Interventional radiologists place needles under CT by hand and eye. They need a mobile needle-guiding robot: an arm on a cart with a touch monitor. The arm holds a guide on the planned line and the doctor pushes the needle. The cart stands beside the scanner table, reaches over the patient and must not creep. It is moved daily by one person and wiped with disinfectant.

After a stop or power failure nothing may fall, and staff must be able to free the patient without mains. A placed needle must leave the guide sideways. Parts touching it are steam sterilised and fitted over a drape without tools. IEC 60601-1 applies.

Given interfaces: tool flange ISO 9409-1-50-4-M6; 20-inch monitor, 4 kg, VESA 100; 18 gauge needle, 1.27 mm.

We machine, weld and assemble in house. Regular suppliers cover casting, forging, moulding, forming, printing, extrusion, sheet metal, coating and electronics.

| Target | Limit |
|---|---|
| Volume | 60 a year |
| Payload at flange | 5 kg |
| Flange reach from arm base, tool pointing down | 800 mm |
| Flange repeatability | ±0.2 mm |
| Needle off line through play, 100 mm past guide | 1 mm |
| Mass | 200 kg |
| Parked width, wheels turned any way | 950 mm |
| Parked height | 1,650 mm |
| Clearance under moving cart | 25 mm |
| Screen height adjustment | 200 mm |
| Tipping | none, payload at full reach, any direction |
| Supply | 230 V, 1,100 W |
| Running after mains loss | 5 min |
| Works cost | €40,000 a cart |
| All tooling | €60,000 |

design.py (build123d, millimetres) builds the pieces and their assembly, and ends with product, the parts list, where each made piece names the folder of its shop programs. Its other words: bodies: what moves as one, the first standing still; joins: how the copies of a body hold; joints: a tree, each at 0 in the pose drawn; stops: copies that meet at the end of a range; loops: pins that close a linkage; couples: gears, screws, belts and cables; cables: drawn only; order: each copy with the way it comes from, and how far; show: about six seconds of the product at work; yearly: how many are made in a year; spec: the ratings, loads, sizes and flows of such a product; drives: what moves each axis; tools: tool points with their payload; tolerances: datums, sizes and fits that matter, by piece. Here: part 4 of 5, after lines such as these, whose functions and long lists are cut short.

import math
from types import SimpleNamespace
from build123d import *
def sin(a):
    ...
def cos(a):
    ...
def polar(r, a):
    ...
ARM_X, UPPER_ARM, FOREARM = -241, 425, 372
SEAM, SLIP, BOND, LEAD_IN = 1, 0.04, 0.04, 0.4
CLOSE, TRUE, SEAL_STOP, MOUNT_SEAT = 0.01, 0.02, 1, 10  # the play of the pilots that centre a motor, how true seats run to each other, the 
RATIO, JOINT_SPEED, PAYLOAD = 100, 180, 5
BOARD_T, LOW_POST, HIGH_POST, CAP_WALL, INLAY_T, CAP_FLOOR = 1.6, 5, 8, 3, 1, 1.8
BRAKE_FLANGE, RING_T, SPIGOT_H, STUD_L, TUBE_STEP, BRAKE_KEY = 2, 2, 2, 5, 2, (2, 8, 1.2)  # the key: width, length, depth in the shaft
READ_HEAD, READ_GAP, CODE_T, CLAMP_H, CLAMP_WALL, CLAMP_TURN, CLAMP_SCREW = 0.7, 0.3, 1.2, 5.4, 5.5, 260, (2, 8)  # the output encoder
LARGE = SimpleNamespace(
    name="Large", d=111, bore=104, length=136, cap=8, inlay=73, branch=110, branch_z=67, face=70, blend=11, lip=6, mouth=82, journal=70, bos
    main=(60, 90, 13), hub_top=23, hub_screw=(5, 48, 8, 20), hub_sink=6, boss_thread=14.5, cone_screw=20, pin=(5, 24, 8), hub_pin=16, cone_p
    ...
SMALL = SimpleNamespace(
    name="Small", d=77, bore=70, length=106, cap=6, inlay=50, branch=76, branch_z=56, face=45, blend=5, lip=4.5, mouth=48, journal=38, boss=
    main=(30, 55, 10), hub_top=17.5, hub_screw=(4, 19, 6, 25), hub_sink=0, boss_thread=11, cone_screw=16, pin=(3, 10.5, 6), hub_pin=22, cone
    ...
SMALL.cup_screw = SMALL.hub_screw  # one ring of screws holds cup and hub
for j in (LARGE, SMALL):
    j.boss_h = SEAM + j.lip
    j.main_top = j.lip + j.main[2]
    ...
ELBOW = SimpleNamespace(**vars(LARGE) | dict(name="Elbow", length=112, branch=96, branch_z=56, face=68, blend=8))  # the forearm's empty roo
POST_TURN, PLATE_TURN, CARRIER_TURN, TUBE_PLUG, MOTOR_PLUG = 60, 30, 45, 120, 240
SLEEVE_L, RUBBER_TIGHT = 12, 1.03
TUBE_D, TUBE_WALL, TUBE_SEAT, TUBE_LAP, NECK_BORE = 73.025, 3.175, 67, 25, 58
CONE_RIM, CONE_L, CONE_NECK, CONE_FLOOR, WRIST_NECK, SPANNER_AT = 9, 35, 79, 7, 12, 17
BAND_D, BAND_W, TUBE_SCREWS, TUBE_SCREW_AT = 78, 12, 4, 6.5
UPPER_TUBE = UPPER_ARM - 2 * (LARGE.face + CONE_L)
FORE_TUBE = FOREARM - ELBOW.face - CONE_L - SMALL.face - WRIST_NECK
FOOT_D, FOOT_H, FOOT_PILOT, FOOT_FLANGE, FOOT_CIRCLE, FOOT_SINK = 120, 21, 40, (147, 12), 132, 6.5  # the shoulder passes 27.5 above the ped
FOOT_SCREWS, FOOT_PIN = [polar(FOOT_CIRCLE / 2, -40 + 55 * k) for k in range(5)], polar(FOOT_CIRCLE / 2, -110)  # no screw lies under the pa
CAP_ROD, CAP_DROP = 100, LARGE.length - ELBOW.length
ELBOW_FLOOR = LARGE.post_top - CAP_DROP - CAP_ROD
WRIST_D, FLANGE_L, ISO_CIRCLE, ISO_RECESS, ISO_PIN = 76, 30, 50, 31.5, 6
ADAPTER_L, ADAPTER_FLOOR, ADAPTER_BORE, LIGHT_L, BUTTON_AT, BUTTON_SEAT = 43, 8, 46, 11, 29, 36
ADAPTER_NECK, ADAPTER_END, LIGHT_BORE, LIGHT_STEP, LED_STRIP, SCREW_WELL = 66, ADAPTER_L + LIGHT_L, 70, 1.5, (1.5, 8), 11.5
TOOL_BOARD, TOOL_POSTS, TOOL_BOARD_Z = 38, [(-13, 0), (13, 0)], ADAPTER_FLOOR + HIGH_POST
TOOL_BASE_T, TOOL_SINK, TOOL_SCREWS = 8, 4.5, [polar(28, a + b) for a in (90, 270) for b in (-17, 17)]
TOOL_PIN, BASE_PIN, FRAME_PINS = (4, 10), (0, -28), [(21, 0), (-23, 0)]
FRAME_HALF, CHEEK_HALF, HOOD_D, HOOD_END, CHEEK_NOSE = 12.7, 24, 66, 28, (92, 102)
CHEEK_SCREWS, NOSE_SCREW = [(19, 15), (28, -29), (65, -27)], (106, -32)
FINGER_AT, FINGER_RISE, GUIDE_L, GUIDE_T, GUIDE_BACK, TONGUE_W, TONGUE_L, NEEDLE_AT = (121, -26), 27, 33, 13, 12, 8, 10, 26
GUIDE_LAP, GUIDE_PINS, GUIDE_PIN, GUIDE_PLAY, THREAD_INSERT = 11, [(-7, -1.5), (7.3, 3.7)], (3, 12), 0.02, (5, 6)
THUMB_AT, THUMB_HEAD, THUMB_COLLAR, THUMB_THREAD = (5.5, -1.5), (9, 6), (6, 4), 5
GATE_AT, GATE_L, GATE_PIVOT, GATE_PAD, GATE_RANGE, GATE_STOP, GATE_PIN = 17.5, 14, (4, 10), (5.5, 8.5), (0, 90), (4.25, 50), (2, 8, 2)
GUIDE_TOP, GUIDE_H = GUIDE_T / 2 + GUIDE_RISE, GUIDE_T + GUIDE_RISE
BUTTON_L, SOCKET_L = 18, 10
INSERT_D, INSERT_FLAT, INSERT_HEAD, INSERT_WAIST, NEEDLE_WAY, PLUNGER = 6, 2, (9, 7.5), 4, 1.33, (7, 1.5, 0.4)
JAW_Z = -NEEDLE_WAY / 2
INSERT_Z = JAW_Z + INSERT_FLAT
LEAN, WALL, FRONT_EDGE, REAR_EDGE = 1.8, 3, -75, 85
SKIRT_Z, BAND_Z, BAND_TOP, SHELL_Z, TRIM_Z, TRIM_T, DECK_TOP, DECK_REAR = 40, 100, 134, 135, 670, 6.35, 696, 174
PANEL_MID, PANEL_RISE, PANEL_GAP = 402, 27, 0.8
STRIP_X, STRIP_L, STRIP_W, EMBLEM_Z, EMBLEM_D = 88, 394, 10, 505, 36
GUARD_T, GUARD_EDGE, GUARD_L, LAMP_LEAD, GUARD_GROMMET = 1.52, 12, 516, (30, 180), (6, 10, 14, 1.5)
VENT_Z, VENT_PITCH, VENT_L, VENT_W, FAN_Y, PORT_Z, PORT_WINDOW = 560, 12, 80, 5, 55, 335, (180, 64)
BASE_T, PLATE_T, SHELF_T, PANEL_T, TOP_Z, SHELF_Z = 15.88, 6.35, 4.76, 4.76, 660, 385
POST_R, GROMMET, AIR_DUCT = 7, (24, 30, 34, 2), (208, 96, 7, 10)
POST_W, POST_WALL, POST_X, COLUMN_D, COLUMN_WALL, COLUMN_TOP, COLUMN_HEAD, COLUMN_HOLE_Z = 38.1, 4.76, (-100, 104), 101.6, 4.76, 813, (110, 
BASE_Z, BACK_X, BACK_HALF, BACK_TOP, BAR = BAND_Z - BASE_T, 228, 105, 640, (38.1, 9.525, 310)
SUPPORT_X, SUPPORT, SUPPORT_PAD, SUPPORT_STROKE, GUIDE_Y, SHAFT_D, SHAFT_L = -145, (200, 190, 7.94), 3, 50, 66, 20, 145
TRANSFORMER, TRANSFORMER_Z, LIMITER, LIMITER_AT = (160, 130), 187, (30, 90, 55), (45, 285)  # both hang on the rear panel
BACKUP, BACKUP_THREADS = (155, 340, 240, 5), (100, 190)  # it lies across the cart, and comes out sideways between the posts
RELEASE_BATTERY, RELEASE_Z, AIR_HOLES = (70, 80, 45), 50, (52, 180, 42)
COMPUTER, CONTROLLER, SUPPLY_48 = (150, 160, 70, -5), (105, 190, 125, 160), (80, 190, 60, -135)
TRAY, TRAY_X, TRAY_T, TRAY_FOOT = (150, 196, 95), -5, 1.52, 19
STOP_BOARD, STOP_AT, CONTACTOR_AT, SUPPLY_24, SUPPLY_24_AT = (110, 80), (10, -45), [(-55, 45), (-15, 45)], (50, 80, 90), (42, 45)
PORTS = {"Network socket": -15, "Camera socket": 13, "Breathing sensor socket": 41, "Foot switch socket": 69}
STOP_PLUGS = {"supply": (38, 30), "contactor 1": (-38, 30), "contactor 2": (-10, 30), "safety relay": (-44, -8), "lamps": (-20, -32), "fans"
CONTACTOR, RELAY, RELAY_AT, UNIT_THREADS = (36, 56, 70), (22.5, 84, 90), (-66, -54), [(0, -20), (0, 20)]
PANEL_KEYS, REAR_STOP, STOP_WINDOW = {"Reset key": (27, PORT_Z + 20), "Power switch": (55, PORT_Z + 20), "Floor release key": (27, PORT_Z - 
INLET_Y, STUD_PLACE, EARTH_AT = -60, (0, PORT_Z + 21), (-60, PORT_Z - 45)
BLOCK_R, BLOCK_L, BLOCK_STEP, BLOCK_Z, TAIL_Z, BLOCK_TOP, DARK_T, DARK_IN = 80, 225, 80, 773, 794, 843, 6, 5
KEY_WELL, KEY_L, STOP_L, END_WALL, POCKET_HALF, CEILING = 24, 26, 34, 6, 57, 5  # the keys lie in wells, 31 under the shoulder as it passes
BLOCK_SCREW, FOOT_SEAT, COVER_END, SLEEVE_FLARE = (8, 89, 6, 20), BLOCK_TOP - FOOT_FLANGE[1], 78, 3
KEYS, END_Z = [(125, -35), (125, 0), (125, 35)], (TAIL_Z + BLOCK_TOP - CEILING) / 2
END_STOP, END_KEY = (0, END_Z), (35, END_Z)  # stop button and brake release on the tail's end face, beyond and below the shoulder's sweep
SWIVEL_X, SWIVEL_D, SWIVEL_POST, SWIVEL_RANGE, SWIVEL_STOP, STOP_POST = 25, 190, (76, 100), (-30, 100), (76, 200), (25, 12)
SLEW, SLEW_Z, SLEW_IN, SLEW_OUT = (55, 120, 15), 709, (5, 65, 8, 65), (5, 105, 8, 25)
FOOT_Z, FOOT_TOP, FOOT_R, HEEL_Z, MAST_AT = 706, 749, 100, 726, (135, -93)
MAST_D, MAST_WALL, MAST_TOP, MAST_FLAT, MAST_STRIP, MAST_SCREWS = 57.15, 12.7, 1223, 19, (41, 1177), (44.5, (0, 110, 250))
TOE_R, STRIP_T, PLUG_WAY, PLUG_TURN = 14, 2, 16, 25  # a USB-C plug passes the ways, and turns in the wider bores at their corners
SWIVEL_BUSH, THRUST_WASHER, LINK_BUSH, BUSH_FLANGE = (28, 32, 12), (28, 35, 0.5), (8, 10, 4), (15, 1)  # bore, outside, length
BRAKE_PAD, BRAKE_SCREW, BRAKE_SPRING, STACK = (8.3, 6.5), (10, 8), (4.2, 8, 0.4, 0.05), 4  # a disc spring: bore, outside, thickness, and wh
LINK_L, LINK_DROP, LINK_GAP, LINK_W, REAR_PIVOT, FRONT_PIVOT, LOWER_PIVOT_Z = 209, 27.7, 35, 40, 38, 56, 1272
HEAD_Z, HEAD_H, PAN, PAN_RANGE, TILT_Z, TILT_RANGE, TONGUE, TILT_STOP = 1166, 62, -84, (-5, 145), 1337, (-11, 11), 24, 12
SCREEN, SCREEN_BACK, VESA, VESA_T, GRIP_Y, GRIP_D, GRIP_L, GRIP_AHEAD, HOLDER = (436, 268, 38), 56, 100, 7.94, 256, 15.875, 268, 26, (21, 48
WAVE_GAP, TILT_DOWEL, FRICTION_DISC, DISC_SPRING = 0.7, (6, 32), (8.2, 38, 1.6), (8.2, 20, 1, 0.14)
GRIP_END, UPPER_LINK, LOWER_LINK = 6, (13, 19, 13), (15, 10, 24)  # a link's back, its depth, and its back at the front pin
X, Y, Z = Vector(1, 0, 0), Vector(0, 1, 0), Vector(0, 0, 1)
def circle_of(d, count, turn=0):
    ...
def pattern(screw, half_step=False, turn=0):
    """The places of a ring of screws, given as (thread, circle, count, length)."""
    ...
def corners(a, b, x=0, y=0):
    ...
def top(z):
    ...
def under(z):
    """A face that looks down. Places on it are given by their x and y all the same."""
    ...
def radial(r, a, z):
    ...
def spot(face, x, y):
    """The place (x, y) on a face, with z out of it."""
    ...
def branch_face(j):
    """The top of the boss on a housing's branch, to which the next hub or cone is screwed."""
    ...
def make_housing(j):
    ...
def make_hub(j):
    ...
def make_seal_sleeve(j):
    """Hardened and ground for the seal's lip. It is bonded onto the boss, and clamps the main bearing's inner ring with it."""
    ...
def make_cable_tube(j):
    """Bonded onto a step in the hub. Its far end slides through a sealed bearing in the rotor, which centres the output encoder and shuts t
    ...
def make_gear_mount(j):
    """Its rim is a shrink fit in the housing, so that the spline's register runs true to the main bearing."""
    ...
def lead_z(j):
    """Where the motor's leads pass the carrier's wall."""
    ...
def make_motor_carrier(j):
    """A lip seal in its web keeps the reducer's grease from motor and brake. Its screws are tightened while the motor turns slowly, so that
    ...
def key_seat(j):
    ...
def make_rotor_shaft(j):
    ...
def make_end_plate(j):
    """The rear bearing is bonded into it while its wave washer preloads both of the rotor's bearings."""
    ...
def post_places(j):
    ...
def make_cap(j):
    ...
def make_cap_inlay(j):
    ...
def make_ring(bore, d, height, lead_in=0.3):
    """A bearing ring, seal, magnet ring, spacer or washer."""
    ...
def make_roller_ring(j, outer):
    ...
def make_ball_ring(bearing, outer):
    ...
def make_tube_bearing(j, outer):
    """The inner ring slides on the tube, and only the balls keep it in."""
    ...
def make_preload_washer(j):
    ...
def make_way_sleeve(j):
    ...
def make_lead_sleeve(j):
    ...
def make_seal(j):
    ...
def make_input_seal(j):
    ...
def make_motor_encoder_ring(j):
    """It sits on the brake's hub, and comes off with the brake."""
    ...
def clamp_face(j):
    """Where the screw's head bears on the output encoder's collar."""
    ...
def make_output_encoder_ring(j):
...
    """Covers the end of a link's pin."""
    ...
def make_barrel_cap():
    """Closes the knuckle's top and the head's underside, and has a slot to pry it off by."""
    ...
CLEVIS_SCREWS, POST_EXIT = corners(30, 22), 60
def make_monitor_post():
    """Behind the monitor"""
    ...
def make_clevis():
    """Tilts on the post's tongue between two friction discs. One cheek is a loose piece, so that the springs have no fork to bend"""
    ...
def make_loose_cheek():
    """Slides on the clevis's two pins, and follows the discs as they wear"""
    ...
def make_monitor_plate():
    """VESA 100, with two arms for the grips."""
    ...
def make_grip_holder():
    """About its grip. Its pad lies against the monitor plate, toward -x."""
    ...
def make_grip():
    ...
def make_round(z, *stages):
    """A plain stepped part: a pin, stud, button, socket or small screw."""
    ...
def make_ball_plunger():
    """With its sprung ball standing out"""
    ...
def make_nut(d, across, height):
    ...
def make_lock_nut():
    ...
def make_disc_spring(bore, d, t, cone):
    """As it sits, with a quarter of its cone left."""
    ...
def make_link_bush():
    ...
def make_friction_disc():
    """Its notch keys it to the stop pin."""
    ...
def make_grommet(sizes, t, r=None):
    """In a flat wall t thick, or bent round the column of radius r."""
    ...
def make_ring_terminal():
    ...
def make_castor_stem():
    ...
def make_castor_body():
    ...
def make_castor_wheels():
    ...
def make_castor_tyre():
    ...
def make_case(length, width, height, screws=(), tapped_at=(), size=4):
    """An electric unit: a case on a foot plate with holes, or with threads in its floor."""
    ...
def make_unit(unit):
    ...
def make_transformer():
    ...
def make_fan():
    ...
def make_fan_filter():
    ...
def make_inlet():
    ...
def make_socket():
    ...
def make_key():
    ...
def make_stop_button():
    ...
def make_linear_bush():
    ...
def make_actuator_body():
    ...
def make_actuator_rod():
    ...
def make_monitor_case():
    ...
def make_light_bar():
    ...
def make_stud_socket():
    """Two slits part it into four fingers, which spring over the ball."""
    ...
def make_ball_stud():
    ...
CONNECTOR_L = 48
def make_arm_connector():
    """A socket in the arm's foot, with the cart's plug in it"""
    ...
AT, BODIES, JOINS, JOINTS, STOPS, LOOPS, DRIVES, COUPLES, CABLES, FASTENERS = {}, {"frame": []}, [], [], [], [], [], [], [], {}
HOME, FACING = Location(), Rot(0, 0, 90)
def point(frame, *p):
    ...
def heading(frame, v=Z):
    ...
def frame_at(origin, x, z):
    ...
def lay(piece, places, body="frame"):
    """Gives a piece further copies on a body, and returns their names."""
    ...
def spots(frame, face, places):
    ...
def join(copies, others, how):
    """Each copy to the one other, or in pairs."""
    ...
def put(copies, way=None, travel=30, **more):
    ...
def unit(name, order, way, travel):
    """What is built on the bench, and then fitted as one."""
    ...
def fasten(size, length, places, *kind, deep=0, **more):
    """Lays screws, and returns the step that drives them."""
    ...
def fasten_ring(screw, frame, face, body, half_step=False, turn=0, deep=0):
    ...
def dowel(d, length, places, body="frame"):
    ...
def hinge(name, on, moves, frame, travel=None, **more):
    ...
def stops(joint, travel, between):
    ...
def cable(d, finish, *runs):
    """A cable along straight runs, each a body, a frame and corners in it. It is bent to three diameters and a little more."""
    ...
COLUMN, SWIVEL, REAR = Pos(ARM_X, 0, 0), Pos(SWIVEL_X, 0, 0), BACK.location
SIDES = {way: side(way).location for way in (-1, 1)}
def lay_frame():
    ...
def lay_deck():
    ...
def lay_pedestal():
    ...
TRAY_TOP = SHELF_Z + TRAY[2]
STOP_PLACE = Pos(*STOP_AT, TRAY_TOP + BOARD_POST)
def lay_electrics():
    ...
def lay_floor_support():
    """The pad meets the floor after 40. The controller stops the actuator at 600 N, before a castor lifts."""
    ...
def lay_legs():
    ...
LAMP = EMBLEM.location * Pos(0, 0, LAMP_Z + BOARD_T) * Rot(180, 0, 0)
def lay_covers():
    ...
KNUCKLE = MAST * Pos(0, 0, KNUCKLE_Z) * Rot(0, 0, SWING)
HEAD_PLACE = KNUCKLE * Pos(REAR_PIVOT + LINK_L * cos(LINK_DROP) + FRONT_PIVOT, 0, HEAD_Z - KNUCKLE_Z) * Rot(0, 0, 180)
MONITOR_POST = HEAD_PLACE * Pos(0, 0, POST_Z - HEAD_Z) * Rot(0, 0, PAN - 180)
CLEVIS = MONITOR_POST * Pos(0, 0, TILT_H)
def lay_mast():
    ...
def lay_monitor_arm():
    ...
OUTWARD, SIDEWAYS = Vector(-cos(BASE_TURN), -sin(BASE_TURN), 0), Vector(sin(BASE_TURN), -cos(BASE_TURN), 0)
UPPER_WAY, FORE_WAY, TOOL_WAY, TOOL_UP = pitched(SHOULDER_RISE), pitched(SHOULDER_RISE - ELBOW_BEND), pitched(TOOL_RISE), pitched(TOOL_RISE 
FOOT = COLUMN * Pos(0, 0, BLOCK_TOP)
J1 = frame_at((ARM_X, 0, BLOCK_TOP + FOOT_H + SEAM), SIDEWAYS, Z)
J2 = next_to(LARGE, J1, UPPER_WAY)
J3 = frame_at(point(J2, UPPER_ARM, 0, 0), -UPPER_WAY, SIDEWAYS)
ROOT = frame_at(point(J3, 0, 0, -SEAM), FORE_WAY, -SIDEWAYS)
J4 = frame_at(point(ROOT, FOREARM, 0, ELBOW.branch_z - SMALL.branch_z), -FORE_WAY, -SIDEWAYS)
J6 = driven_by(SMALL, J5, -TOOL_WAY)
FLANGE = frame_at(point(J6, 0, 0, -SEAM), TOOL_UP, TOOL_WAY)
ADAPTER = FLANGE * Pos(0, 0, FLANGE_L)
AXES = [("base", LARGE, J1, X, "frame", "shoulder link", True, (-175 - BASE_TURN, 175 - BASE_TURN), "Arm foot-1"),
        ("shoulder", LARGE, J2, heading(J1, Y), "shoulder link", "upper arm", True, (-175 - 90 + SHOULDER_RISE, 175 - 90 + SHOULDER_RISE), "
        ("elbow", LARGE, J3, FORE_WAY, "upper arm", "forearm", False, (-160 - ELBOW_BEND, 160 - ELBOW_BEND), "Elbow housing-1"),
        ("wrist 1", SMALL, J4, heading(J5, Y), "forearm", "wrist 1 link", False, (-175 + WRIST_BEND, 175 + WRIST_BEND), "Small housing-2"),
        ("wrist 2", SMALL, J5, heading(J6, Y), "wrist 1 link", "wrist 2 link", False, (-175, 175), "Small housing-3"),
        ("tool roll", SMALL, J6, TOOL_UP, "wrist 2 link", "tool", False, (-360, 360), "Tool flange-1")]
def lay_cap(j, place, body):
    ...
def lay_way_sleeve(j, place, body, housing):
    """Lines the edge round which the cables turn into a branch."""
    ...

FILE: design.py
def lay_joint(name, j, place, clock, before, after, rides, travel, boss):
    """One module. Returns the steps for its bearing end, for the sleeve on the boss at its output, and for its drive, done once the two have met.
    The drive comes out again by its screws alone: cap, encoder ring, board, brake, motor, reducer, and then the hub's screws part the links."""
    fixed, output, rotor = *((after, before) if rides else (before, after)), f"{name} rotor"
    way, far = heading(place), j.length + 5
    turned = frame_at(place.position, clock, way)

    def part(piece, body, z=0):
        return lay(f"{j.name} {piece}", (turned if body == output else place) * Pos(0, 0, z), body)

    housing, hub, carrier, shaft, plate = part("housing", fixed), part("hub", output), part("motor carrier", fixed), part("rotor shaft", rotor), part("end plate", fixed)
    tube, mount = join(part("cable tube", output), hub, "glue"), join(part("gear mount", fixed), housing, "press")
    main = join(part("main bearing inner", output, j.lip), hub, "press") + join(part("main bearing outer", fixed, j.lip), housing, "press")
    bearing_end = [put(housing), lay_way_sleeve(j, place, fixed, housing), put(join(part("seal", fixed, SEAL_STOP), housing, "press"), way, far),
                   put(main, way, far), put(hub, way, far), put(tube, way, far), put(mount, way, far), fasten_ring(j.mount_screw, place, under(j.mount_screw[0] + 0.2), fixed, True)]
    cup, cam, stator, magnets = part("flexspline", output), part("wave generator", rotor), join(part("stator", fixed), carrier, "glue"), join(part("rotor", rotor, j.stack_z), shaft, "glue")
    front = join(part("front bearing inner", rotor, j.front_z), shaft, "press") + join(part("front bearing outer", fixed, j.front_z), carrier, "glue")
    rear = join(part("rear bearing inner", rotor, j.rear_z), shaft, "press") + join(part("rear bearing outer", fixed, j.rear_z), plate, "glue")
    steady = part("tube bearing inner", output, j.steady_z) + join(part("tube bearing outer", rotor, j.steady_z), shaft, "glue")
    leads, disc = place * radial(j.motor[0] / 2 + BOND, MOTOR_PLUG, lead_z(j)).location, part("brake disc", rotor)
    motor = [put(carrier), put(join(lay(f"{j.name} lead sleeve", leads, fixed), carrier, "press"), heading(leads), 10), put(join(part("input seal", fixed, j.input_z), carrier, "press"), -way),
             put(front, way, 60), put(stator, way, 40), *unit(rotor, [put(shaft), put(magnets, way, 60)], way, 60),
             put(cam, -way), fasten_ring(j.cam_screw, place, under(cam_z(j)), rotor), put(rear, way), put(part("preload washer", fixed, j.preload_z), way), put(plate, way), put(steady, way),
             put(lay("Brake key", place * key_seat(j).location, rotor), heading(place, X), 5), put(part("brake body", fixed) + disc, way),
             fasten_ring(j.plate_screw, place, top(j.plate_top + BRAKE_FLANGE), fixed, turn=PLATE_TURN), put(join(part("motor encoder ring", rotor, j.brake_top + 1), disc, "glue"), way)]
    pin = join(dowel(j.pin[0], j.hub_pin, turned * Pos(j.pin[1], 0, j.lip - j.pin[2]), output), [boss], "press")
    hub_screws = [fasten_ring(j.hub_screw, turned, top(j.hub_top - j.hub_sink), output, True, deep=far)] if j is LARGE else []
    collar = place * Rot(0, 0, CLAMP_TURN)
    encoder = [put(join(lay(f"{j.name} output encoder ring", collar, output), tube, "clamp")), fasten(*CLAMP_SCREW, [collar * clamp_face(j).location], output)]
    drive = [put(pin, way, far), *hub_screws, put(cup, way, far), fasten_ring(j.cup_screw, turned, top(j.hub_top + j.cup_boss[1]), output, j is SMALL, deep=far),
             put(part("circular spline", fixed), way, far), fasten_ring(j.spline_screw, place, top(j.spline_top), fixed, deep=far), *unit(f"{name} motor", motor, way, far),
             fasten_ring(j.carrier_screw, place, top(j.flange_top), fixed, turn=CARRIER_TURN, deep=far),
             put(lay("Low standoff", spots(place, top(j.brake_top), post_places(j)), fixed), way),
             put(part("drive board", fixed), way), put(lay("High standoff", spots(place, top(j.board_top), post_places(j)), fixed), way),
             *unit(f"{name} encoder", encoder, way, 30), *lay_cap(j, place, fixed)]
    hinge(name, before, after, place, travel)
    hinge(rotor, fixed, rotor, place)
    COUPLES.append({"follows": rotor, "drive": name, "ratio": RATIO if rides else -RATIO, "between": cam + cup, "unit": True})
    DRIVES.append({"joint": name, "by": stator + magnets, "rated": j.rated, "peak": j.peak, "speed": JOINT_SPEED, "brake": True})
    return bearing_end, put(join(part("seal sleeve", output), [boss], "glue"), way, 10), drive


def end_frame(j, housing):
    return housing * frame_at((j.face, 0, j.branch_z), Z, X)


def lay_tube_end(j, housing, copy, body, turn=0):
    place, boss = end_frame(j, housing) * Rot(0, 0, turn), housing * branch_face(j).location
    return [put(join(dowel(j.pin[0], j.cone_pin, boss * Pos(j.pin[1], 0, -j.pin[2]), body), [copy], "press"), heading(place)),
            put(lay(dict(Large="Upper arm cone", Elbow="Forearm cone", Small="Wrist adapter")[j.name], place, body), heading(place)),
            fasten(j.hub_screw[0], j.cone_screw, spots(place, top(j.boss_h + CONE_FLOOR), pattern(j.hub_screw, True, 90)), body)]


def lay_tube(name, j, housing, length, body, ends, far_end):
    """A tube goes onto the cone that is there, and the next joint into the tube. The bands cover its screws."""
    place = end_frame(j, housing) * Pos(0, 0, CONE_L)
    way, tube = heading(place), lay(name, place, body)
    join(ends, tube, "glue")

    def secure(end):
        halves = [end * Rot(0, 0, turn) for turn in (-90, 90)]
        return [*(fasten(4, 8, [end * face.location], body, "Countersunk screw") for face in tube_screw_faces(TUBE_D / 2 - 0.3, TUBE_SCREW_AT)),
                *(put(join(lay("Seam band", half, body), tube, "glue"), heading(half, Y), 40) for half in halves)]

    return [put(tube, way), *secure(place), *unit(name.lower(), far_end, way, TUBE_LAP + 5), *secure(place * Pos(0, 0, length) * Rot(180, 0, 0))]


def lay_arm():
    """The arm is built and tested on the bench, and goes onto the cart as one."""
    ends, sleeves, drives = zip(*(lay_joint(*axis) for axis in AXES))
    foot = lay("Arm foot", FOOT)
    order = [put(foot), put(join(lay("Arm connector", FOOT * Pos(0, 0, -FOOT_FLANGE[1] - 3)), foot, "glue"), -Z), sleeves[0], *unit("base", ends[0], Z, 20), *drives[0],
             sleeves[1], *unit("shoulder", ends[1] + lay_tube_end(LARGE, J2, "Large housing-2", "upper arm", 90), SIDEWAYS, 20), *drives[1],
             *lay_tube("Upper arm tube", LARGE, J2, UPPER_TUBE, "upper arm", ["Upper arm cone-1", "Upper arm cone-2"], ends[2] + lay_tube_end(LARGE, J3, "Large housing-3", "upper arm"))]
    root = [put(lay("Elbow housing", ROOT, "forearm")), sleeves[2], lay_way_sleeve(ELBOW, ROOT, "forearm", ["Elbow housing-1"]), *lay_tube_end(ELBOW, ROOT, "Elbow housing-1", "forearm"),
            put(lay("Cap rod", spots(ROOT, top(ELBOW_FLOOR), post_places(ELBOW)), "forearm"), -SIDEWAYS, ELBOW.length), *lay_cap(LARGE, ROOT * Pos(0, 0, -CAP_DROP), "forearm")]
    flange = lay("Tool flange", FLANGE, "tool")
    pin = join(dowel(ISO_PIN, 14, ADAPTER * Pos(ISO_CIRCLE / 2, 0, -8), "tool"), flange, "press")  # pressed while the bare flange lies on the anvil, so that no bearing takes the force
    order += [*unit("forearm root", root, -SIDEWAYS, 20), *drives[2],
              *lay_tube("Forearm tube", ELBOW, ROOT, FORE_TUBE, "forearm", ["Forearm cone-1", "Wrist adapter-1"], ends[3] + lay_tube_end(SMALL, J4, "Small housing-1", "forearm")),
              *unit("wrist 2", [*ends[4], sleeves[3]], SIDEWAYS, 20), *drives[3], *unit("tool roll", [*ends[5], sleeves[4]], TOOL_UP, 20), *drives[4],
              *unit("flange", [put(flange), put(pin, TOOL_WAY), sleeves[5]], TOOL_WAY, 20), *drives[5]]
    covers = [put(join(lay(f"{hand} foot cover", COLUMN), ["Pedestal block-1"], "glue"), way * Y, 70) for way, hand in ((-1, "Left"), (1, "Right"))]  # on tape that peels
    return [*unit("arm", order, Z, 70), fasten(6, 20, spots(FOOT, top(-FOOT_SINK), FOOT_SCREWS)), *covers]


def lay_needle_guide(finger):
    """The two jaws and the insert are put together on the bench."""
    body, pivot, across = "tool", finger * Pos(GATE_AT, 0, JAW_Z), heading(finger)
    guide, gate, near = lay("Needle guide", finger, body), lay("Needle gate", pivot, "needle gate"), pivot * under(0).location
    stop = join(dowel(*GATE_PIN[:2], finger * Pos(*GATE_PIN_AT, JAW_Z - GATE_PIN[2]), body), guide, "press")
    washer, seat = lay("Gate washer", near * Pos(0, 0, GATE_T), body), finger * frame_at((NEEDLE_AT, GUIDE_TOP, INSERT_Z), X, Y)
    bench = [put(guide), put(lay("Thread insert", finger * Pos(*THUMB_AT, TONGUE_W / 2), body), -across),
             put(lay("Thread insert", finger * Pos(GATE_AT, 0, GUIDE_BACK - THREAD_INSERT[1]), body), across), put(stop, -across), put(gate, -across), put(washer, -across),
             put(lay("Gate screw", near * Pos(0, 0, GATE_T + 0.5 - GATE_PIVOT[1]), body), -across), put(lay("Needle insert", seat, body), heading(seat), 27),  # its head presses the washer, 0.5 thick, flat
             put(lay("Ball plunger", finger * spot(under(INSERT_Z + INSERT_D / 2), NEEDLE_AT, 0), body), across)]
    hinge("needle gate", body, "needle gate", pivot, GATE_RANGE, holds_by=washer + gate)
    stops("needle gate", GATE_RANGE, stop + gate)
    pins = join(lay("Guide pin", spots(finger, top(1 - TONGUE_W / 2), GUIDE_PINS), body), ["Tool frame-1"], "press")
    return [put(pins, across), *unit("needle guide", bench, across, 20), put(lay("Thumb screw", finger * spot(under(-TONGUE_W / 2), *THUMB_AT), body), -across)]


def lay_tool():
    body, base = "tool", ADAPTER * Pos(0, 0, ADAPTER_END)
    tool, adapter, plate = base * frame_at((0, 0, 0), Z, Y), lay("Tool adapter", ADAPTER, body), lay("Tool base", base, body)
    across, cover = heading(tool), tool * SLOPE.location
    frame = lay("Tool frame", tool, body)
    bench = [put(frame), put(join(dowel(*TOOL_PIN, spots(base, top(TOOL_BASE_T - 4), FRAME_PINS), body), frame, "press"), -TOOL_WAY), put(plate, -TOOL_WAY),
             fasten(5, 20, spots(base, under(-3), FRAME_SCREWS), body)]
    ports = [put(lay(name, ADAPTER * face.offset(BUTTON_SEAT - WRIST_D / 2).location, body), heading(ADAPTER, face.z_dir), 20)
             for name, (face, _, _) in zip(("Guiding button", "Guiding button", "Tool socket"), adapter_ports())]
    order = [put(adapter, TOOL_WAY), fasten(6, 16, spots(ADAPTER, top(ADAPTER_FLOOR), circle_of(ISO_CIRCLE, 4, 45)), body, deep=ADAPTER_END),
             put(lay("High standoff", spots(ADAPTER, top(ADAPTER_FLOOR), TOOL_POSTS), body), TOOL_WAY, ADAPTER_END), put(lay("Tool board", ADAPTER * Pos(0, 0, TOOL_BOARD_Z), body), TOOL_WAY, ADAPTER_END),
             fasten(3, 6, spots(ADAPTER, top(TOOL_BOARD_Z + BOARD_T), TOOL_POSTS), body, deep=ADAPTER_END), *ports,
             put(join(lay("LED ring", ADAPTER * Pos(0, 0, ADAPTER_L + LIGHT_STEP), body), adapter, "glue"), TOOL_WAY),
             put(join(lay("Light ring", ADAPTER * Pos(0, 0, ADAPTER_L), body), adapter, "glue"), TOOL_WAY),  # with silicone
             put(join(dowel(*TOOL_PIN, base * Pos(*BASE_PIN, -6), body), adapter, "press"), TOOL_WAY), *unit("tool holder", bench, TOOL_WAY, 20),
             fasten(4, 12, spots(base, top(TOOL_BASE_T - TOOL_SINK), TOOL_SCREWS), body, "Black screw")]
    for way, hand, face in ((1, "Right", top), (-1, "Left", under)):
        order += [put(lay(f"{hand} tool cheek", tool, body), across * way), fasten(3, 16, spots(tool, face(way * (CHEEK_HALF - 2.5)), CHEEK_SCREWS), body, "Stainless screw"),
                  fasten(3, 6, spots(tool, face(way * FRAME_HALF), [NOSE_SCREW]), body, "Stainless screw")]
    return [*order, put(lay("Tool cover", cover, body), heading(cover)), fasten(2, 6, spots(cover, top(COVER[2]), COVER_SCREWS), body, "Stainless screw"), *lay_needle_guide(tool * FINGER)]


ORDER = [*lay_frame(), *lay_deck(), *lay_mast(), *lay_floor_support(), *lay_electrics(), *lay_covers(), *lay_legs(), *lay_pedestal(), *lay_monitor_arm(), *lay_arm(), *lay_tool()]


# ---------------------------------------------------------------- Cables
#
# Mains, 230 V 4.8 A: inlet (fuses, filter, switch) > inrush limiter (23 A peak) > isolation transformer > backup supply > computer, 48 V supply, 24 V supply, all by three-core cables.
# The power switch opens the backup supply's remote input, which cuts its output with or without mains; a USB lead tells the computer to shut down first.
# Earth: the green wire from the inlet to its own screw on the frame, to which every metal case, the guards, the mast and the arm's foot are bolted. The 48 V return is earthed in the controller.
# From the controller's earth terminal a green lead, as heavy as the supply's, goes up the arm to every drive board and the tool board, whose standoffs bond each link. The tool is insulated.
# 48 V, 21 A, of which the controller lets the drives draw 11.9, or 570 W: 48 V supply > contactor 1 > contactor 2 > arm controller (soft start, fuse 15 A), and back by the black lead.
# From there a pair feeds the floor actuator by way of its release key, and a red and a black lead (2.5 mm2, in the forearm and wrist 1.3 mm2, in ETFE) go through the arm's connector and
# from drive board to drive board through each hollow shaft, in which they lie slack and twist. Their contacts are pushed into the keyed plugs once they are threaded.
# Bus, CAN with 24 V 1.5 A for logic: arm controller > blue cable beside them > tool board, which has a pair to each of the tool's two buttons, its socket and its LED ring.
# Each drive board (25 A peak on the large joints, 10 A on the small) feeds its motor by the black three-core cable and the Hall sensors by the grey one,
# chops the 48 V to 24 V for its brake on the yellow pair, and reads both encoder rings with its own heads.
# 24 V, 6.3 A: 24 V supply > stop board > safety relay, both fans, emblem board, both light bars; > arm controller, whose four-core cable also brings it the state of both
# contactor coils, and which has a two-core cable to each key.
# Stop: each of the safety relay's two channels runs through a contact of both stop buttons, and each of its outputs holds one contactor by way of the stop board.
# Without 48 V all seven drives are dead and the brakes close. Only the reset key starts the relay again, through both contactors' mirror contacts, so a welded one bars the start.
# Release, 24 V 3 A: the 24 V supply keeps the release battery charged, which needs neither mains, controller nor contactors. While the brake release key is held, the violet cable
# opens the base's brake, and the arm is swung off the patient by hand; the other five brakes stay shut, so that nothing falls. While the floor release key is held,
# its changeover contacts take the actuator off the controller and put it on the battery, which lifts the pad at half speed.
# Data: computer > arm controller, monitor (one USB-C cable, which also feeds it), and the four sockets of the rear panel.

LEADS = [("red", -1.5), ("black", -0.5), ("green", 0.5), ("blue", 1.5)]  # colour, and place beside the middle of the way


def board_entry(j, body, place, aside):
    """From the top of the cable tube to the board's inner plug."""
    z = j.board_top + PLUG_H - 0.7
    return body, place * Rot(0, 0, TUBE_PLUG), (0, aside, z), (plug_r(j) - 3, aside, z)


def board_exit(j, body, place, aside, branch_z):
    """From the board's outer plug, down beside the motor and into the branch."""
    z, gap = j.board_top + 5, j.carrier / 2 + 2 if j is SMALL else (j.carrier + j.bore) / 4
    return body, place, (plug_r(j) + 3, aside, z), (gap, aside, z), (gap, aside, branch_z), (j.face - 3, aside, branch_z)


def backward(run):
    return *run[:2], *run[:1:-1]

def wire_arm():
    links = [axis[5] if axis[6] else axis[4] for axis in AXES]
    sizes, places = [axis[1] for axis in AXES], [axis[2] for axis in AXES]
    plug = -SEAM - FOOT_H - FOOT_FLANGE[1] - 3 - CONNECTOR_L
    for colour, lane in LEADS:
        d, asides = 2 if colour == "blue" else LARGE.lead, [lane * (j.lead + 0.02) for j in sizes]
        entry = [board_entry(j, body, place, aside) for j, body, place, aside in zip(sizes, links, places, asides)]
        branch = [board_exit(j, body, place, aside, j.branch_z) for j, body, place, aside in zip(sizes, links, places, asides)]
        aside = asides[0]

        def shaft(k, body, z=-SEAM):
            return body, entry[k][1], (0, asides[k], z)

        cable(d, colour, ("frame", HOME, (CONTROLLER[3] - 30, aside - 4, SHELF_Z + CONTROLLER[2]), (CONTROLLER[3] - 30, aside - 4, COLUMN_HOLE_Z), (ARM_X, aside - 4, COLUMN_HOLE_Z)),
              shaft(0, "frame", plug - 40), shaft(0, "frame", plug))
        cable(d, colour, shaft(0, "frame", plug + CONNECTOR_L + 10), shaft(0, "frame"), entry[0])
        cable(d, colour, branch[0], shaft(1, links[0], LARGE.lip), entry[1])
        cable(d, colour, branch[1], backward(board_exit(LARGE, links[2], J3, -aside, LARGE.branch_z)))
        cable(SMALL.lead, colour, backward(entry[2]), shaft(2, "forearm"), shaft(2, "forearm", -25), ("forearm", ROOT, (0, -aside, ELBOW.branch_z), (ELBOW.face, -aside, ELBOW.branch_z)), backward(branch[3]))
        for k in (3, 4):
            cable(SMALL.lead, colour, backward(entry[k]), shaft(k, links[k + 1], SMALL.lip + 8), backward(branch[k + 1]))
    for colour, aside in (("green", -1), ("blue", 1)):
        entry = board_entry(SMALL, links[5], J6, aside)
        cable(SMALL.lead, colour, backward(entry), ("tool", entry[1], (0, aside, -SEAM), (0, aside, 4 - SEAM - FLANGE_L - TOOL_BOARD_Z)))
    beside, level = polar(LARGE.lead, TUBE_PLUG + 180), LARGE.board_top + PLUG_H - 1.5
    cable(2, "violet", ("frame", J1, (*beside, plug + CONNECTOR_L + 10), (*beside, -SEAM)), (links[0], J1, (*beside, level), (*polar(plug_r(LARGE) - 3, MOTOR_PLUG), level)))
    ends = [(face.z_dir * (BUTTON_SEAT - depth), BUTTON_AT) for (face, _, _), depth in zip(adapter_ports(), (BUTTON_L, BUTTON_L, SOCKET_L))]
    for (end, height), (x, y) in zip([*ends, (Y * (ADAPTER_NECK + LED_STRIP[0]) / 2, LED_Z)], ((0, 9), (0, -9), (5, -9), (-5, 9))):
        for colour, aside in (("red", -0.5), ("black", 0.5)):
            cable(0.8, colour, ("tool", ADAPTER, (x + aside, y, TOOL_BOARD_Z + BOARD_T + 4), (x + aside, y, height + aside), tuple(end * 0.7 + Z * (height + aside)), tuple(end + Z * (height + aside))))
    for j, body, place in zip(sizes, links, places):
        gap, frame, z = (j.carrier + j.bore) / 4, place * Rot(0, 0, MOTOR_PLUG), j.board_top + 5
        stator, brake = (j.motor[0] / 2 - 2.2, lead_z(j)), (j.brake[0] / 2, j.brake_top - 3)
        for d, colour, aside, (r, start) in ((3 if j is LARGE else 2, "black", -0.7, stator), (1.2, "grey", 1.6, stator), (1, "yellow", 3, brake), (1, "yellow", 4.2, brake)):
            cable(d, colour, (body, frame, (r, aside, start), (gap, aside, start), (gap, aside, z), (plug_r(j) + 3, aside, z)))


def wire_cart():
    def run(d, colour, *points):
        cable(d, colour, ("frame", HOME, *points))

    inlet, backup_top, hole, low = BACK_X + PANEL_T - 45, BAND_Z + BACKUP[2], WIRE_WAY[0], SHELF_Z + 30
    limiter, (across, height) = BACK_X - LIMITER[2], LIMITER_AT

    def on_transformer(x, y):
        return x, y, TRANSFORMER_Z + math.sqrt((TRANSFORMER[0] / 2 - 1) ** 2 - y**2)

    run(6, "black", (inlet, INLET_Y, PORT_Z), (145, INLET_Y, PORT_Z), (145, INLET_Y, height), (145, across - 25, height), (limiter, across - 25, height))
    run(6, "black", (limiter, across + 25, height), (135, across + 25, height), on_transformer(135, across + 25))
    lug, earth = (BACK_X - 2.5, EARTH_AT[0] + 18.3, EARTH_AT[1]), INLET_Y + 14
    run(3, "green", (inlet, earth, PORT_Z - 8), (inlet - 20, earth, PORT_Z - 8), (inlet - 20, earth + 30, PORT_Z - 30), (lug[0], lug[1] + 30, lug[2]), lug)
    feed, over = BACKUP[3] + BACKUP[0] / 2, backup_top + 17
    run(6, "black", on_transformer(122, 45), (122, 45, 300), (feed, 45, 300))
    run(5, "black", (50, -6, backup_top), (50, -6, over), (hole - 2, -6, over), (hole - 2, -6, low), (COMPUTER[3] + COMPUTER[0] / 2, -6, low))
    run(5, "black", (50, 6, backup_top), (50, 6, over), (hole - 4, 6, over), (hole - 4, 6, TRAY_TOP + 20), (SUPPLY_24_AT[0] + SUPPLY_24[0] / 2, 15, TRAY_TOP + 20))
    run(6, "black", (-30, -128, backup_top), (-30, -128, TRAY_TOP + 5), (-30, -104, TRAY_TOP + 50), (SUPPLY_48[3], -104, TRAY_TOP + 50),
        (SUPPLY_48[3], -70, TRAY_TOP + 10), (SUPPLY_48[3], -70, SHELF_Z + SUPPLY_48[2]))
    (x1, y), (x2, _), lid = *CONTACTOR_AT, TRAY_TOP + CONTACTOR[2]
    run(5, "red", (SUPPLY_48[3], y, SHELF_Z + SUPPLY_48[2]), (SUPPLY_48[3], y, lid + 30), (x1 - 8, y, lid + 30), (x1 - 8, y, lid))
    run(5, "red", (x1 + 4, y - 15, lid), (x1 + 4, y - 15, lid + 20), (x2 - 4, y - 15, lid + 20), (x2 - 4, y - 15, lid))
    run(5, "red", (x2 + 8, y, lid), (x2 + 8, y, lid + 45), (CONTROLLER[3], y, lid + 45), (CONTROLLER[3], y, SHELF_Z + CONTROLLER[2]))
    run(5, "black", (SUPPLY_48[3], y + 15, SHELF_Z + SUPPLY_48[2]), (SUPPLY_48[3], y + 15, lid + 45), (CONTROLLER[3], y + 15, lid + 45), (CONTROLLER[3], y + 15, SHELF_Z + CONTROLLER[2]))
    run(4, "grey", (COMPUTER[3] + COMPUTER[0] / 2, -40, low), (CONTROLLER[3] - CONTROLLER[0] / 2, -40, low))
    run(3, "grey", (60, 20, backup_top), (60, 20, over - 5), (hole + 3, 8, over - 5), (hole + 3, 8, low + 30), (hole + 3, 35, low + 30), (COMPUTER[3] + COMPUTER[0] / 2, 35, low + 30))
    for k, y in enumerate(PORTS.values()):
        x, across, z = hole + 3 + 4 * (k % 2), -2 + 4 * (k // 2), low + 12 + 6 * k
        run(3, "grey", (BACK_X + PANEL_T - 24, y, PORT_Z), (inlet - 30, y, PORT_Z), (x, across, PORT_Z), (x, across, z), (COMPUTER[3] + COMPUTER[0] / 2, across - 15, z))

    plug, up = {name: point(STOP_PLACE, x, y, BOARD_T + 8) for name, (x, y) in STOP_PLUGS.items()}, TRAY_TOP + 45

    def pair(d, *points):
        for colour, aside in (("red", -0.4 * d), ("black", 0.4 * d)):
            run(d, colour, *((x + aside, y + aside, z + aside * (0 < k < len(points) - 1)) for k, (x, y, z) in enumerate(points)))

    def rise(name, height):
        return tuple(plug[name]), (plug[name].X, plug[name].Y, height)

    def from_board(name, height, *points):
        pair(2 if name == "supply" else 1.4, *rise(name, height), *points)

    from_board("supply", up, (plug["supply"].X, SUPPLY_24_AT[1] - SUPPLY_24[1] / 2, up))
    for k, (x, y) in enumerate(CONTACTOR_AT):
        from_board(f"contactor {k + 1}", up - 5, (x, y - CONTACTOR[1] / 2, up - 5))
    relay_x, relay_side, relay_top, behind = RELAY_AT[0], RELAY_AT[0] + RELAY[0] / 2, TRAY_TOP + RELAY[2], BACK_X + PANEL_T
    run(4, "grey", *rise("controller", up + 10), (CONTROLLER[3] - 30, -60, up + 10), (CONTROLLER[3] - 30, -60, SHELF_Z + CONTROLLER[2]))
    run(4, "grey", *rise("safety relay", up), (relay_side, plug["safety relay"].Y, up))
    for y, z in FANS:
        from_board("fans", 625, (BACK_X - 12, y, 625), (BACK_X - 12, y, z + 40))
    lamp = point(LAMP, *LAMP_PLUG, -6)
    from_board("lamps", relay_top + 15, (-170, -70, relay_top + 15), (-280, -62, lamp.Z), (lamp.X + 2, -32, lamp.Z), tuple(lamp))
    for way in (-1, 1):
        x, y, back = LAMP_LEAD[0], -way * LAMP_LEAD[1], PANEL_RISE - WALL - 4
        from_board("lamps", 600, (x, way * 110, 600), *(tuple(point(SIDES[way], *p)) for p in ((x, y, -25), (x, y, back), (STRIP_X - 8, y, back))))
    y, z = PANEL_KEYS["Power switch"]
    pair(1.4, (behind - KEY_L, y, z), (60, y, z), (60, y, backup_top))

    (y, z), mirror_z, near, far = PANEL_KEYS["Reset key"], TRAY_TOP + 28, *(CONTACTOR_AT[0][1] + way * CONTACTOR[1] / 2 for way in (-1, 1))
    run(1.4, "yellow", (relay_x, RELAY_AT[1] + RELAY[1] / 2, mirror_z), (relay_x, near, mirror_z))
    run(1.4, "yellow", (x1, far, mirror_z), (x1, far + 12, mirror_z), (x2, far + 12, mirror_z), (x2, far, mirror_z))
    for aside, start in ((0.8, ((x2 + 8, near, mirror_z), (x2 + 8, 0.8, mirror_z))), (-0.8, ((relay_side, -25, mirror_z), (-42, -25, mirror_z), (-42, -0.8, mirror_z)))):
        run(1.4, "yellow", *start, (hole - 9, aside, mirror_z), (hole - 9, aside, z), (inlet - 30, y + aside, z), (behind - KEY_L, y + aside, z))

    slot, pocket = FOOT_SEAT - 8, TAIL_Z + 5
    for k in (0, 1):
        y, z, x, tab, lane = 1.2 + 3 * k, COLUMN_HOLE_Z + 6, ARM_X + BLOCK_STEP + 31, ARM_X + BLOCK_L - STOP_L, -20 - 6 * k

        def at_rear(aside):
            return (inlet - 10, 3 * k - 1.5, REAR_STOP[1] + aside), (behind - STOP_L, 3 * k - 1.5, REAR_STOP[1] + aside)

        def to_pedestal(aside):
            way = (-120, y, z), (ARM_X + 15, y, z), (ARM_X + 15, y, slot), (x, y, slot), (x, 15 + 3 * k, slot - 15), (tab - 45, 15 + 3 * k, END_Z), (tab - 20, 3 * k - 1.5, END_Z), (tab, 3 * k - 1.5, END_Z)
            return [(a + aside, b + aside, c + aside) for a, b, c in way]

        run(1.4, "red", (relay_x + 5, lane, relay_top), (relay_x + 5, lane, 615), (150, lane, 615), *at_rear(-1.5))
        run(1.4, "red", *at_rear(1.5)[::-1], (150, 20 + 3 * k, 615), (-60, 20 + 3 * k, 615), *to_pedestal(0.55))
        run(1.4, "black", (relay_x - 5, lane, relay_top), (relay_x - 5, lane, relay_top + 15), *to_pedestal(-0.55))
    for k, (x, y) in enumerate(KEYS):
        z = COLUMN_HOLE_Z - 5
        run(1.5, "grey", (CONTROLLER[3] - 40, 1 - 2 * k, SHELF_Z + CONTROLLER[2]), (CONTROLLER[3] - 40, 1 - 2 * k, z), (ARM_X + 17.5, 1 - 2 * k, z), (ARM_X + 17.5, -1 - 2 * k, slot - 2),
            (ARM_X + BLOCK_STEP + 30, -1 - 2 * k, slot - 2), (ARM_X + BLOCK_STEP + 30, -1 - 2 * k, pocket + 10), (ARM_X + BLOCK_STEP + 30, y, pocket), (ARM_X + x, y, pocket), (ARM_X + x, y, BLOCK_TOP - KEY_L))

    (y, z), key, side_y = PANEL_KEYS["Floor release key"], behind - KEY_L, (TRAY[1] + RELEASE_BATTERY[2]) / 2 + 5
    cell_top, cell_foot = (SHELF_Z + RELEASE_Z + way * RELEASE_BATTERY[0] / 2 for way in (1, -1))
    pair(2, (CONTROLLER[3] - CONTROLLER[0] / 2, -9, low + 10), (hole + 4, -9, low + 10), (hole + 4, -9, z), (inlet - 30, y - 4, z), (key, y - 4, z))
    pair(2, (key, y, z + 4), (105, y, z + 4), (105, y, 368), (SUPPORT_X, y, 368), (SUPPORT_X, 0, 340), (SUPPORT_X, 0, BAND_Z + 190))
    pair(2, (20, side_y, cell_foot), (20, side_y, 365), (110, 70, 365), (110, 70, z), (inlet - 30, y + 4, z), (key, y + 4, z))
    pair(1.4, (25, SUPPLY_24_AT[1] + SUPPLY_24[1] / 2, up), (25, side_y, up), (25, side_y, cell_top))
    duct_z, key, mouth, connector = FOOT_SEAT - DUCT + 1.5, ARM_X + BLOCK_L - KEY_L, ARM_X + BLOCK_STEP + 31, FOOT_SEAT - 3 - CONNECTOR_L

    def to_release(y, aside):
        return (ARM_X + 13, y, duct_z), (mouth, y, duct_z), (mouth, 24 + aside, END_Z - 6), (key - 35, 24 + aside, END_Z - 6), (key - 15, END_KEY[0] + aside, END_Z), (key, END_KEY[0] + aside, END_Z)

    run(2, "violet", (-30, side_y, cell_top), (-30, side_y, 500), (-60, 95, 500), (-160, 95, 500), (-160, 6, COLUMN_HOLE_Z), (ARM_X + 13, 5.5, COLUMN_HOLE_Z), *to_release(5.5, -1.2))
    run(2, "violet", *to_release(-5.5, 1.2)[::-1], (ARM_X + 13, -5.5, connector - 15), (ARM_X - 2, 4, connector - 15), (ARM_X - 2, 4, connector))

    duct, middle, run_out = FOOT_TOP - 20, LINK_GAP / 2, LINK_L * cos(LINK_DROP)
    level, drop = REAR_PINS[0] + middle, LINK_L * sin(LINK_DROP)

    def beside_spring(share, y):
        return REAR_PIVOT + share * run_out, y, level - share * drop

    cable(4, "black", ("frame", HOME, (COMPUTER[3] + COMPUTER[0] / 2, -25, low + 25), (hole, -25, low + 25), (hole, -25, 585), (SWIVEL_X, 0, 610), (SWIVEL_X, 0, SLEW_Z)),
          ("mast", SWIVEL, (0, 0, duct), (*MAST_AT, duct), (*MAST_AT, MAST_TOP)), ("knuckle", KNUCKLE, (0, 0, level), beside_spring(0.03, 0)),
          ("upper link", KNUCKLE, beside_spring(0.2, 12), beside_spring(0.8, 12)), ("head", KNUCKLE, beside_spring(0.97, 0)),
          ("head", HEAD_PLACE, (32, 0, HEAD_WAY + 2), (0, 0, HEAD_WAY + 2), (0, 0, HEAD_H)), ("monitor post", MONITOR_POST, (0, 0, POST_EXIT), (40, 0, POST_EXIT)),
          ("monitor", CLEVIS, (40, 0, -84), (SCREEN_BACK + 14, 0, -84)))


wire_arm()
wire_cart()


def copies(piece, part):
    return [FACING * place * part for place in AT[piece]]


if __name__ == "__main__":
    assembly = Compound(children=[
        *copies("Base plate", make_base_plate()),  # Base plate
        *copies("Post", make_post()),  # Post
        *copies("Guard boss", make_guard_boss()),  # Guard boss
        *copies("Column", make_column()),  # Column
        *copies("Column head", make_column_head()),  # Column head
        *copies("Shelf", make_shelf()),  # Shelf
        *copies("Top plate", make_top_plate()),  # Top plate
        *copies("Rear panel", make_rear_panel()),  # Rear panel
        *copies("Handle bar", make_handle_bar()),  # Handle bar
        *copies("Stop post", make_stop_post()),  # Stop post
        *copies("Air duct", make_air_duct()),  # Air duct
        *copies("Ballast", make_ballast()),  # Ballast
        *copies("Tray", make_tray()),  # Tray
        *copies("Guard", make_guard()),  # Guard
        *copies("Floor plate", make_floor_plate()),  # Floor plate
        *copies("Floor pad", make_floor_pad()),  # Floor pad
        *copies("Castor collar", make_castor_collar()),  # Castor collar
        *copies("Skirt", make_skirt()),  # Skirt
        *copies("Front shell", make_front_shell()),  # Front shell
        *copies("Rear cover", make_rear_cover()),  # Rear cover
        *copies("Deck", make_deck()),  # Deck
        *copies("Trim", make_trim()),  # Trim
        *copies("Handle", make_handle()),  # Handle
        *copies("Handle plug", make_handle_plug()),  # Handle plug
        *copies("Pedestal block", make_pedestal_block()),  # Pedestal block
        *copies("Block top", make_block_top()),  # Block top
        *copies("Left foot cover", make_foot_cover(-1)),  # Left foot cover
        *copies("Right foot cover", make_foot_cover(1)),  # Right foot cover
        *copies("Block collar", make_block_collar()),  # Block collar
        *copies("Tail cover", make_tail_cover()),  # Tail cover
        *copies("Swivel post", make_swivel_post()),  # Swivel post
        *copies("Swivel disc", make_swivel_disc()),  # Swivel disc
        *copies("Mast foot", make_mast_foot()),  # Mast foot
        *copies("Mast", make_mast()),  # Mast
        *copies("Mast strip", make_mast_strip()),  # Mast strip
        *copies("Mast toe", make_mast_toe()),  # Mast toe
        *copies("Swivel pin", make_swivel_pin()),  # Swivel pin
        *copies("Knuckle", make_knuckle()),  # Knuckle
        *copies("Monitor post", make_monitor_post()),  # Monitor post
        *copies("Clevis", make_clevis()),  # Clevis
        *copies("Loose cheek", make_loose_cheek()),  # Loose cheek
        *copies("Brake pad", make_brake_pad()),  # Brake pad
        *copies("Upper pivot cap", make_pivot_cap()),  # Upper pivot cap
        *copies("Lower pivot cap", make_pivot_cap()),  # Lower pivot cap
        *copies("Barrel cap", make_barrel_cap()),  # Barrel cap
        *copies("Monitor plate", make_monitor_plate()),  # Monitor plate
        *copies("Grip holder", make_grip_holder()),  # Grip holder
        *copies("Grip", make_grip()),  # Grip
        *copies("Arm foot", make_arm_foot()),  # Arm foot
        *copies("Elbow housing", make_elbow_housing()),  # Elbow housing
        *copies("Wrist adapter", make_wrist_adapter()),  # Wrist adapter
        *copies("Seam band", make_seam_band()),  # Seam band
        *copies("Tool flange", make_tool_flange()),  # Tool flange
        *copies("Tool adapter", make_tool_adapter()),  # Tool adapter
        *copies("Light ring", make_light_ring()),  # Light ring
        *copies("Tool base", make_tool_base()),  # Tool base
        *copies("Tool frame", make_tool_frame()),  # Tool frame
        *copies("Tool cover", make_tool_cover()),  # Tool cover
        *copies("Needle guide", make_needle_guide()),  # Needle guide
        *copies("Needle gate", make_needle_gate()),  # Needle gate
        *copies("Needle insert", make_needle_insert()),  # Needle insert
        *copies("Left outrigger", make_outrigger(-1)),  # Left outrigger
        *copies("Left side panel", make_side_panel(-1)),  # Left side panel
        *copies("Left tool cheek", make_tool_cheek(-1)),  # Left tool cheek
        *copies("Right outrigger", make_outrigger(1)),  # Right outrigger
        *copies("Right side panel", make_side_panel(1)),  # Right side panel
        *copies("Right tool cheek", make_tool_cheek(1)),  # Right tool cheek
        *copies("Front band", make_band("front")),  # Front band
        *copies("Rear band", make_band("rear")),  # Rear band
        *copies("Emblem diffuser", make_diffuser()),  # Emblem diffuser
        *copies("Column sleeve", make_sleeve()),  # Column sleeve
        *copies("Emblem board", make_board(LAMP_BOARD, LAMP_SCREWS)),  # Emblem board
        *copies("Stop board", make_board(STOP_BOARD, STOP_SCREWS)),  # Stop board
        *copies("Felt ring", make_ring(*FELT, 0)),  # Felt ring
        *copies("Mast heel", make_heel()),  # Mast heel
        *copies("Arm head", make_head()),  # Arm head
        *copies("Upper link", make_link(*UPPER_LINK)),  # Upper link
        *copies("Lower link", make_link(*LOWER_LINK)),  # Lower link
        *copies("Upper arm cone", make_cone(LARGE)),  # Upper arm cone
        *copies("Forearm cone", make_cone(ELBOW)),  # Forearm cone
        *copies("Upper arm tube", make_link_tube(UPPER_TUBE)),  # Upper arm tube
        *copies("Forearm tube", make_link_tube(FORE_TUBE)),  # Forearm tube
        *copies("Large housing", make_housing(LARGE)),  # Large housing
        *copies("Large hub", make_hub(LARGE)),  # Large hub
        *copies("Large cable tube", make_cable_tube(LARGE)),  # Large cable tube
        *copies("Large seal sleeve", make_seal_sleeve(LARGE)),  # Large seal sleeve
        *copies("Large gear mount", make_gear_mount(LARGE)),  # Large gear mount
        *copies("Large motor carrier", make_motor_carrier(LARGE)),  # Large motor carrier
        *copies("Large rotor shaft", make_rotor_shaft(LARGE)),  # Large rotor shaft
        *copies("Large end plate", make_end_plate(LARGE)),  # Large end plate
        *copies("Large cap", make_cap(LARGE)),  # Large cap
        *copies("Large cap inlay", make_cap_inlay(LARGE)),  # Large cap inlay
        *copies("Large flexspline", make_flexspline(LARGE)),  # Large flexspline
        *copies("Large circular spline", make_circular_spline(LARGE)),  # Large circular spline
        *copies("Large wave generator", make_wave_generator(LARGE)),  # Large wave generator
        *copies("Large stator", make_stator(LARGE)),  # Large stator
        *copies("Large rotor", make_rotor(LARGE)),  # Large rotor
        *copies("Large brake body", make_brake_body(LARGE)),  # Large brake body
        *copies("Large brake disc", make_brake_disc(LARGE)),  # Large brake disc
        *copies("Large drive board", make_drive_board(LARGE)),  # Large drive board
        *copies("Large seal", make_seal(LARGE)),  # Large seal
        *copies("Large input seal", make_input_seal(LARGE)),  # Large input seal
        *copies("Large motor encoder ring", make_motor_encoder_ring(LARGE)),  # Large motor encoder ring
        *copies("Large output encoder ring", make_output_encoder_ring(LARGE)),  # Large output encoder ring
        *copies("Large preload washer", make_preload_washer(LARGE)),  # Large preload washer
        *copies("Large way sleeve", make_way_sleeve(LARGE)),  # Large way sleeve
        *copies("Large lead sleeve", make_lead_sleeve(LARGE)),  # Large lead sleeve
        *copies("Large main bearing inner", make_roller_ring(LARGE, False)),  # Large main bearing inner
        *copies("Large front bearing inner", make_ball_ring(LARGE.front, False)),  # Large front bearing inner
        *copies("Large rear bearing inner", make_ball_ring(LARGE.rear, False)),  # Large rear bearing inner
        *copies("Large tube bearing inner", make_tube_bearing(LARGE, False)),  # Large tube bearing inner
        *copies("Large tube bearing outer", make_tube_bearing(LARGE, True)),  # Large tube bearing outer
        *copies("Large main bearing outer", make_roller_ring(LARGE, True)),  # Large main bearing outer
        *copies("Large front bearing outer", make_ball_ring(LARGE.front, True)),  # Large front bearing outer
        *copies("Large rear bearing outer", make_ball_ring(LARGE.rear, True)),  # Large rear bearing outer
        *copies("Small housing", make_housing(SMALL)),  # Small housing
        *copies("Small hub", make_hub(SMALL)),  # Small hub
        *copies("Small cable tube", make_cable_tube(SMALL)),  # Small cable tube
        *copies("Small seal sleeve", make_seal_sleeve(SMALL)),  # Small seal sleeve
        *copies("Small gear mount", make_gear_mount(SMALL)),  # Small gear mount
        *copies("Small motor carrier", make_motor_carrier(SMALL)),  # Small motor carrier
        *copies("Small rotor shaft", make_rotor_shaft(SMALL)),  # Small rotor shaft
        *copies("Small end plate", make_end_plate(SMALL)),  # Small end plate
        *copies("Small cap", make_cap(SMALL)),  # Small cap
        *copies("Small cap inlay", make_cap_inlay(SMALL)),  # Small cap inlay
        *copies("Small flexspline", make_flexspline(SMALL)),  # Small flexspline
        *copies("Small circular spline", make_circular_spline(SMALL)),  # Small circular spline
        *copies("Small wave generator", make_wave_generator(SMALL)),  # Small wave generator
        *copies("Small stator", make_stator(SMALL)),  # Small stator
        *copies("Small rotor", make_rotor(SMALL)),  # Small rotor
        *copies("Small brake body", make_brake_body(SMALL)),  # Small brake body
        *copies("Small brake disc", make_brake_disc(SMALL)),  # Small brake disc
        *copies("Small drive board", make_drive_board(SMALL)),  # Small drive board
        *copies("Small seal", make_seal(SMALL)),  # Small seal
        *copies("Small input seal", make_input_seal(SMALL)),  # Small input seal
        *copies("Small motor encoder ring", make_motor_encoder_ring(SMALL)),  # Small motor encoder ring
        *copies("Small output encoder ring", make_output_encoder_ring(SMALL)),  # Small output encoder ring
        *copies("Small preload washer", make_preload_washer(SMALL)),  # Small preload washer
        *copies("Small way sleeve", make_way_sleeve(SMALL)),  # Small way sleeve
        *copies("Small lead sleeve", make_lead_sleeve(SMALL)),  # Small lead sleeve
        *copies("Small main bearing inner", make_roller_ring(SMALL, False)),  # Small main bearing inner
        *copies("Small front bearing inner", make_ball_ring(SMALL.front, False)),  # Small front bearing inner
        *copies("Small rear bearing inner", make_ball_ring(SMALL.rear, False)),  # Small rear bearing inner
        *copies("Small tube bearing inner", make_tube_bearing(SMALL, False)),  # Small tube bearing inner
        *copies("Small tube bearing outer", make_tube_bearing(SMALL, True)),  # Small tube bearing outer
        *copies("Small main bearing outer", make_roller_ring(SMALL, True)),  # Small main bearing outer
        *copies("Small front bearing outer", make_ball_ring(SMALL.front, True)),  # Small front bearing outer

        *copies("Small rear bearing outer", make_ball_ring(SMALL.rear, True)),  # Small rear bearing outer
        *copies("Guide shaft", make_guide_shaft()),  # Guide shaft
        *copies("Brake key", make_brake_key()),  # Brake key
        *copies("Castor stem", make_castor_stem()),  # Castor stem
        *copies("Castor body", make_castor_body()),  # Castor body
        *copies("Castor wheels", make_castor_wheels()),  # Castor wheels
        *copies("Castor tyre", make_castor_tyre()),  # Castor tyre
        *copies("Transformer", make_transformer()),  # Transformer
        *copies("Fan", make_fan()),  # Fan
        *copies("Linear bush", make_linear_bush()),  # Linear bush
        *copies("Actuator body", make_actuator_body()),  # Actuator body
        *copies("Actuator rod", make_actuator_rod()),  # Actuator rod
        *copies("Monitor case", make_monitor_case()),  # Monitor case
        *copies("Light bar", make_light_bar()),  # Light bar
        *copies("Stud socket", make_stud_socket()),  # Stud socket
        *copies("Ball stud", make_ball_stud()),  # Ball stud
        *copies("Lock nut", make_lock_nut()),  # Lock nut
        *copies("Fan filter", make_fan_filter()),  # Fan filter
        *copies("Disc spring", make_disc_spring(*DISC_SPRING)),  # Disc spring
        *copies("Brake spring", make_disc_spring(*BRAKE_SPRING)),  # Brake spring
        *copies("Swivel bush", make_ring(*SWIVEL_BUSH)),  # Swivel bush
        *copies("Thrust washer", make_ring(*THRUST_WASHER, 0)),  # Thrust washer
        *copies("Link bush", make_link_bush()),  # Link bush
        *copies("Friction disc", make_friction_disc()),  # Friction disc
        *copies("Backup supply", make_case(*BACKUP[:3], tapped_at=corners(*BACKUP_THREADS), size=5)),  # Backup supply
        *copies("Inrush limiter", make_case(*LIMITER, tapped_at=UNIT_THREADS)),  # Inrush limiter
        *copies("Release battery", make_case(*RELEASE_BATTERY, tapped_at=UNIT_THREADS)),  # Release battery
        *copies("Computer", make_unit(COMPUTER)),  # Computer
        *copies("Arm controller", make_unit(CONTROLLER)),  # Arm controller
        *copies("Supply 48 V", make_unit(SUPPLY_48)),  # Supply 48 V
        *copies("Supply 24 V", make_case(*SUPPLY_24, tapped_at=UNIT_THREADS)),  # Supply 24 V
        *copies("Contactor", make_case(*CONTACTOR, tapped_at=UNIT_THREADS)),  # Contactor
        *copies("Safety relay", make_case(*RELAY, tapped_at=UNIT_THREADS)),  # Safety relay
        *copies("Mains inlet", make_inlet()),  # Mains inlet
        *copies("Network socket", make_socket()),  # Network socket
        *copies("Camera socket", make_socket()),  # Camera socket
        *copies("Breathing sensor socket", make_socket()),  # Breathing sensor socket
        *copies("Foot switch socket", make_socket()),  # Foot switch socket
        *copies("Earth stud", make_round(-12, (6, 0), (12, 2), (6, 12))),  # Earth stud
        *copies("Stop button", make_stop_button()),  # Stop button
        *copies("Key", make_key()),  # Key
        *copies("Reset key", make_key()),  # Reset key
        *copies("Brake release key", make_key()),  # Brake release key
        *copies("Floor release key", make_key()),  # Floor release key
        *copies("Power switch", make_key()),  # Power switch
        *copies("Arm connector", make_arm_connector()),  # Arm connector
        *copies("Tool board", make_tool_board()),  # Tool board
        *copies("Guiding button", make_round(-BUTTON_L, (10.8, -6), (12, 0), (16, 2), (12, 3))),  # Guiding button
        *copies("Tool socket", make_round(-SOCKET_L, (6.8, -6), (8, 0), (11, 3), (7, 6))),  # Tool socket
        *copies("Panel nut M16", make_nut(16, 19, 2.5)),  # Panel nut M16
        *copies("Stud nut", make_nut(6, 10, 5.2)),  # Stud nut
        *copies("Earth terminal", make_ring_terminal()),  # Earth terminal
        *copies("Earth washer", make_ring(4.3, 9, 0.5, 0)),  # Earth washer
        *copies("Shelf grommet", make_grommet(GROMMET, SHELF_T)),  # Shelf grommet
        *copies("Guard grommet", make_grommet(GUARD_GROMMET, GUARD_T)),  # Guard grommet
        *copies("Column grommet", make_grommet(GROMMET, COLUMN_WALL, COLUMN_D / 2)),  # Column grommet
        *copies("Cord grip", make_ring(4, PLUG_WAY * RUBBER_TIGHT, 8, 0)),  # Cord grip
        *copies("LED ring", make_ring(ADAPTER_NECK + BOND, ADAPTER_NECK + 2 * LED_STRIP[0], LED_STRIP[1], 0)),  # LED ring
        *copies("Ball plunger", make_ball_plunger()),  # Ball plunger
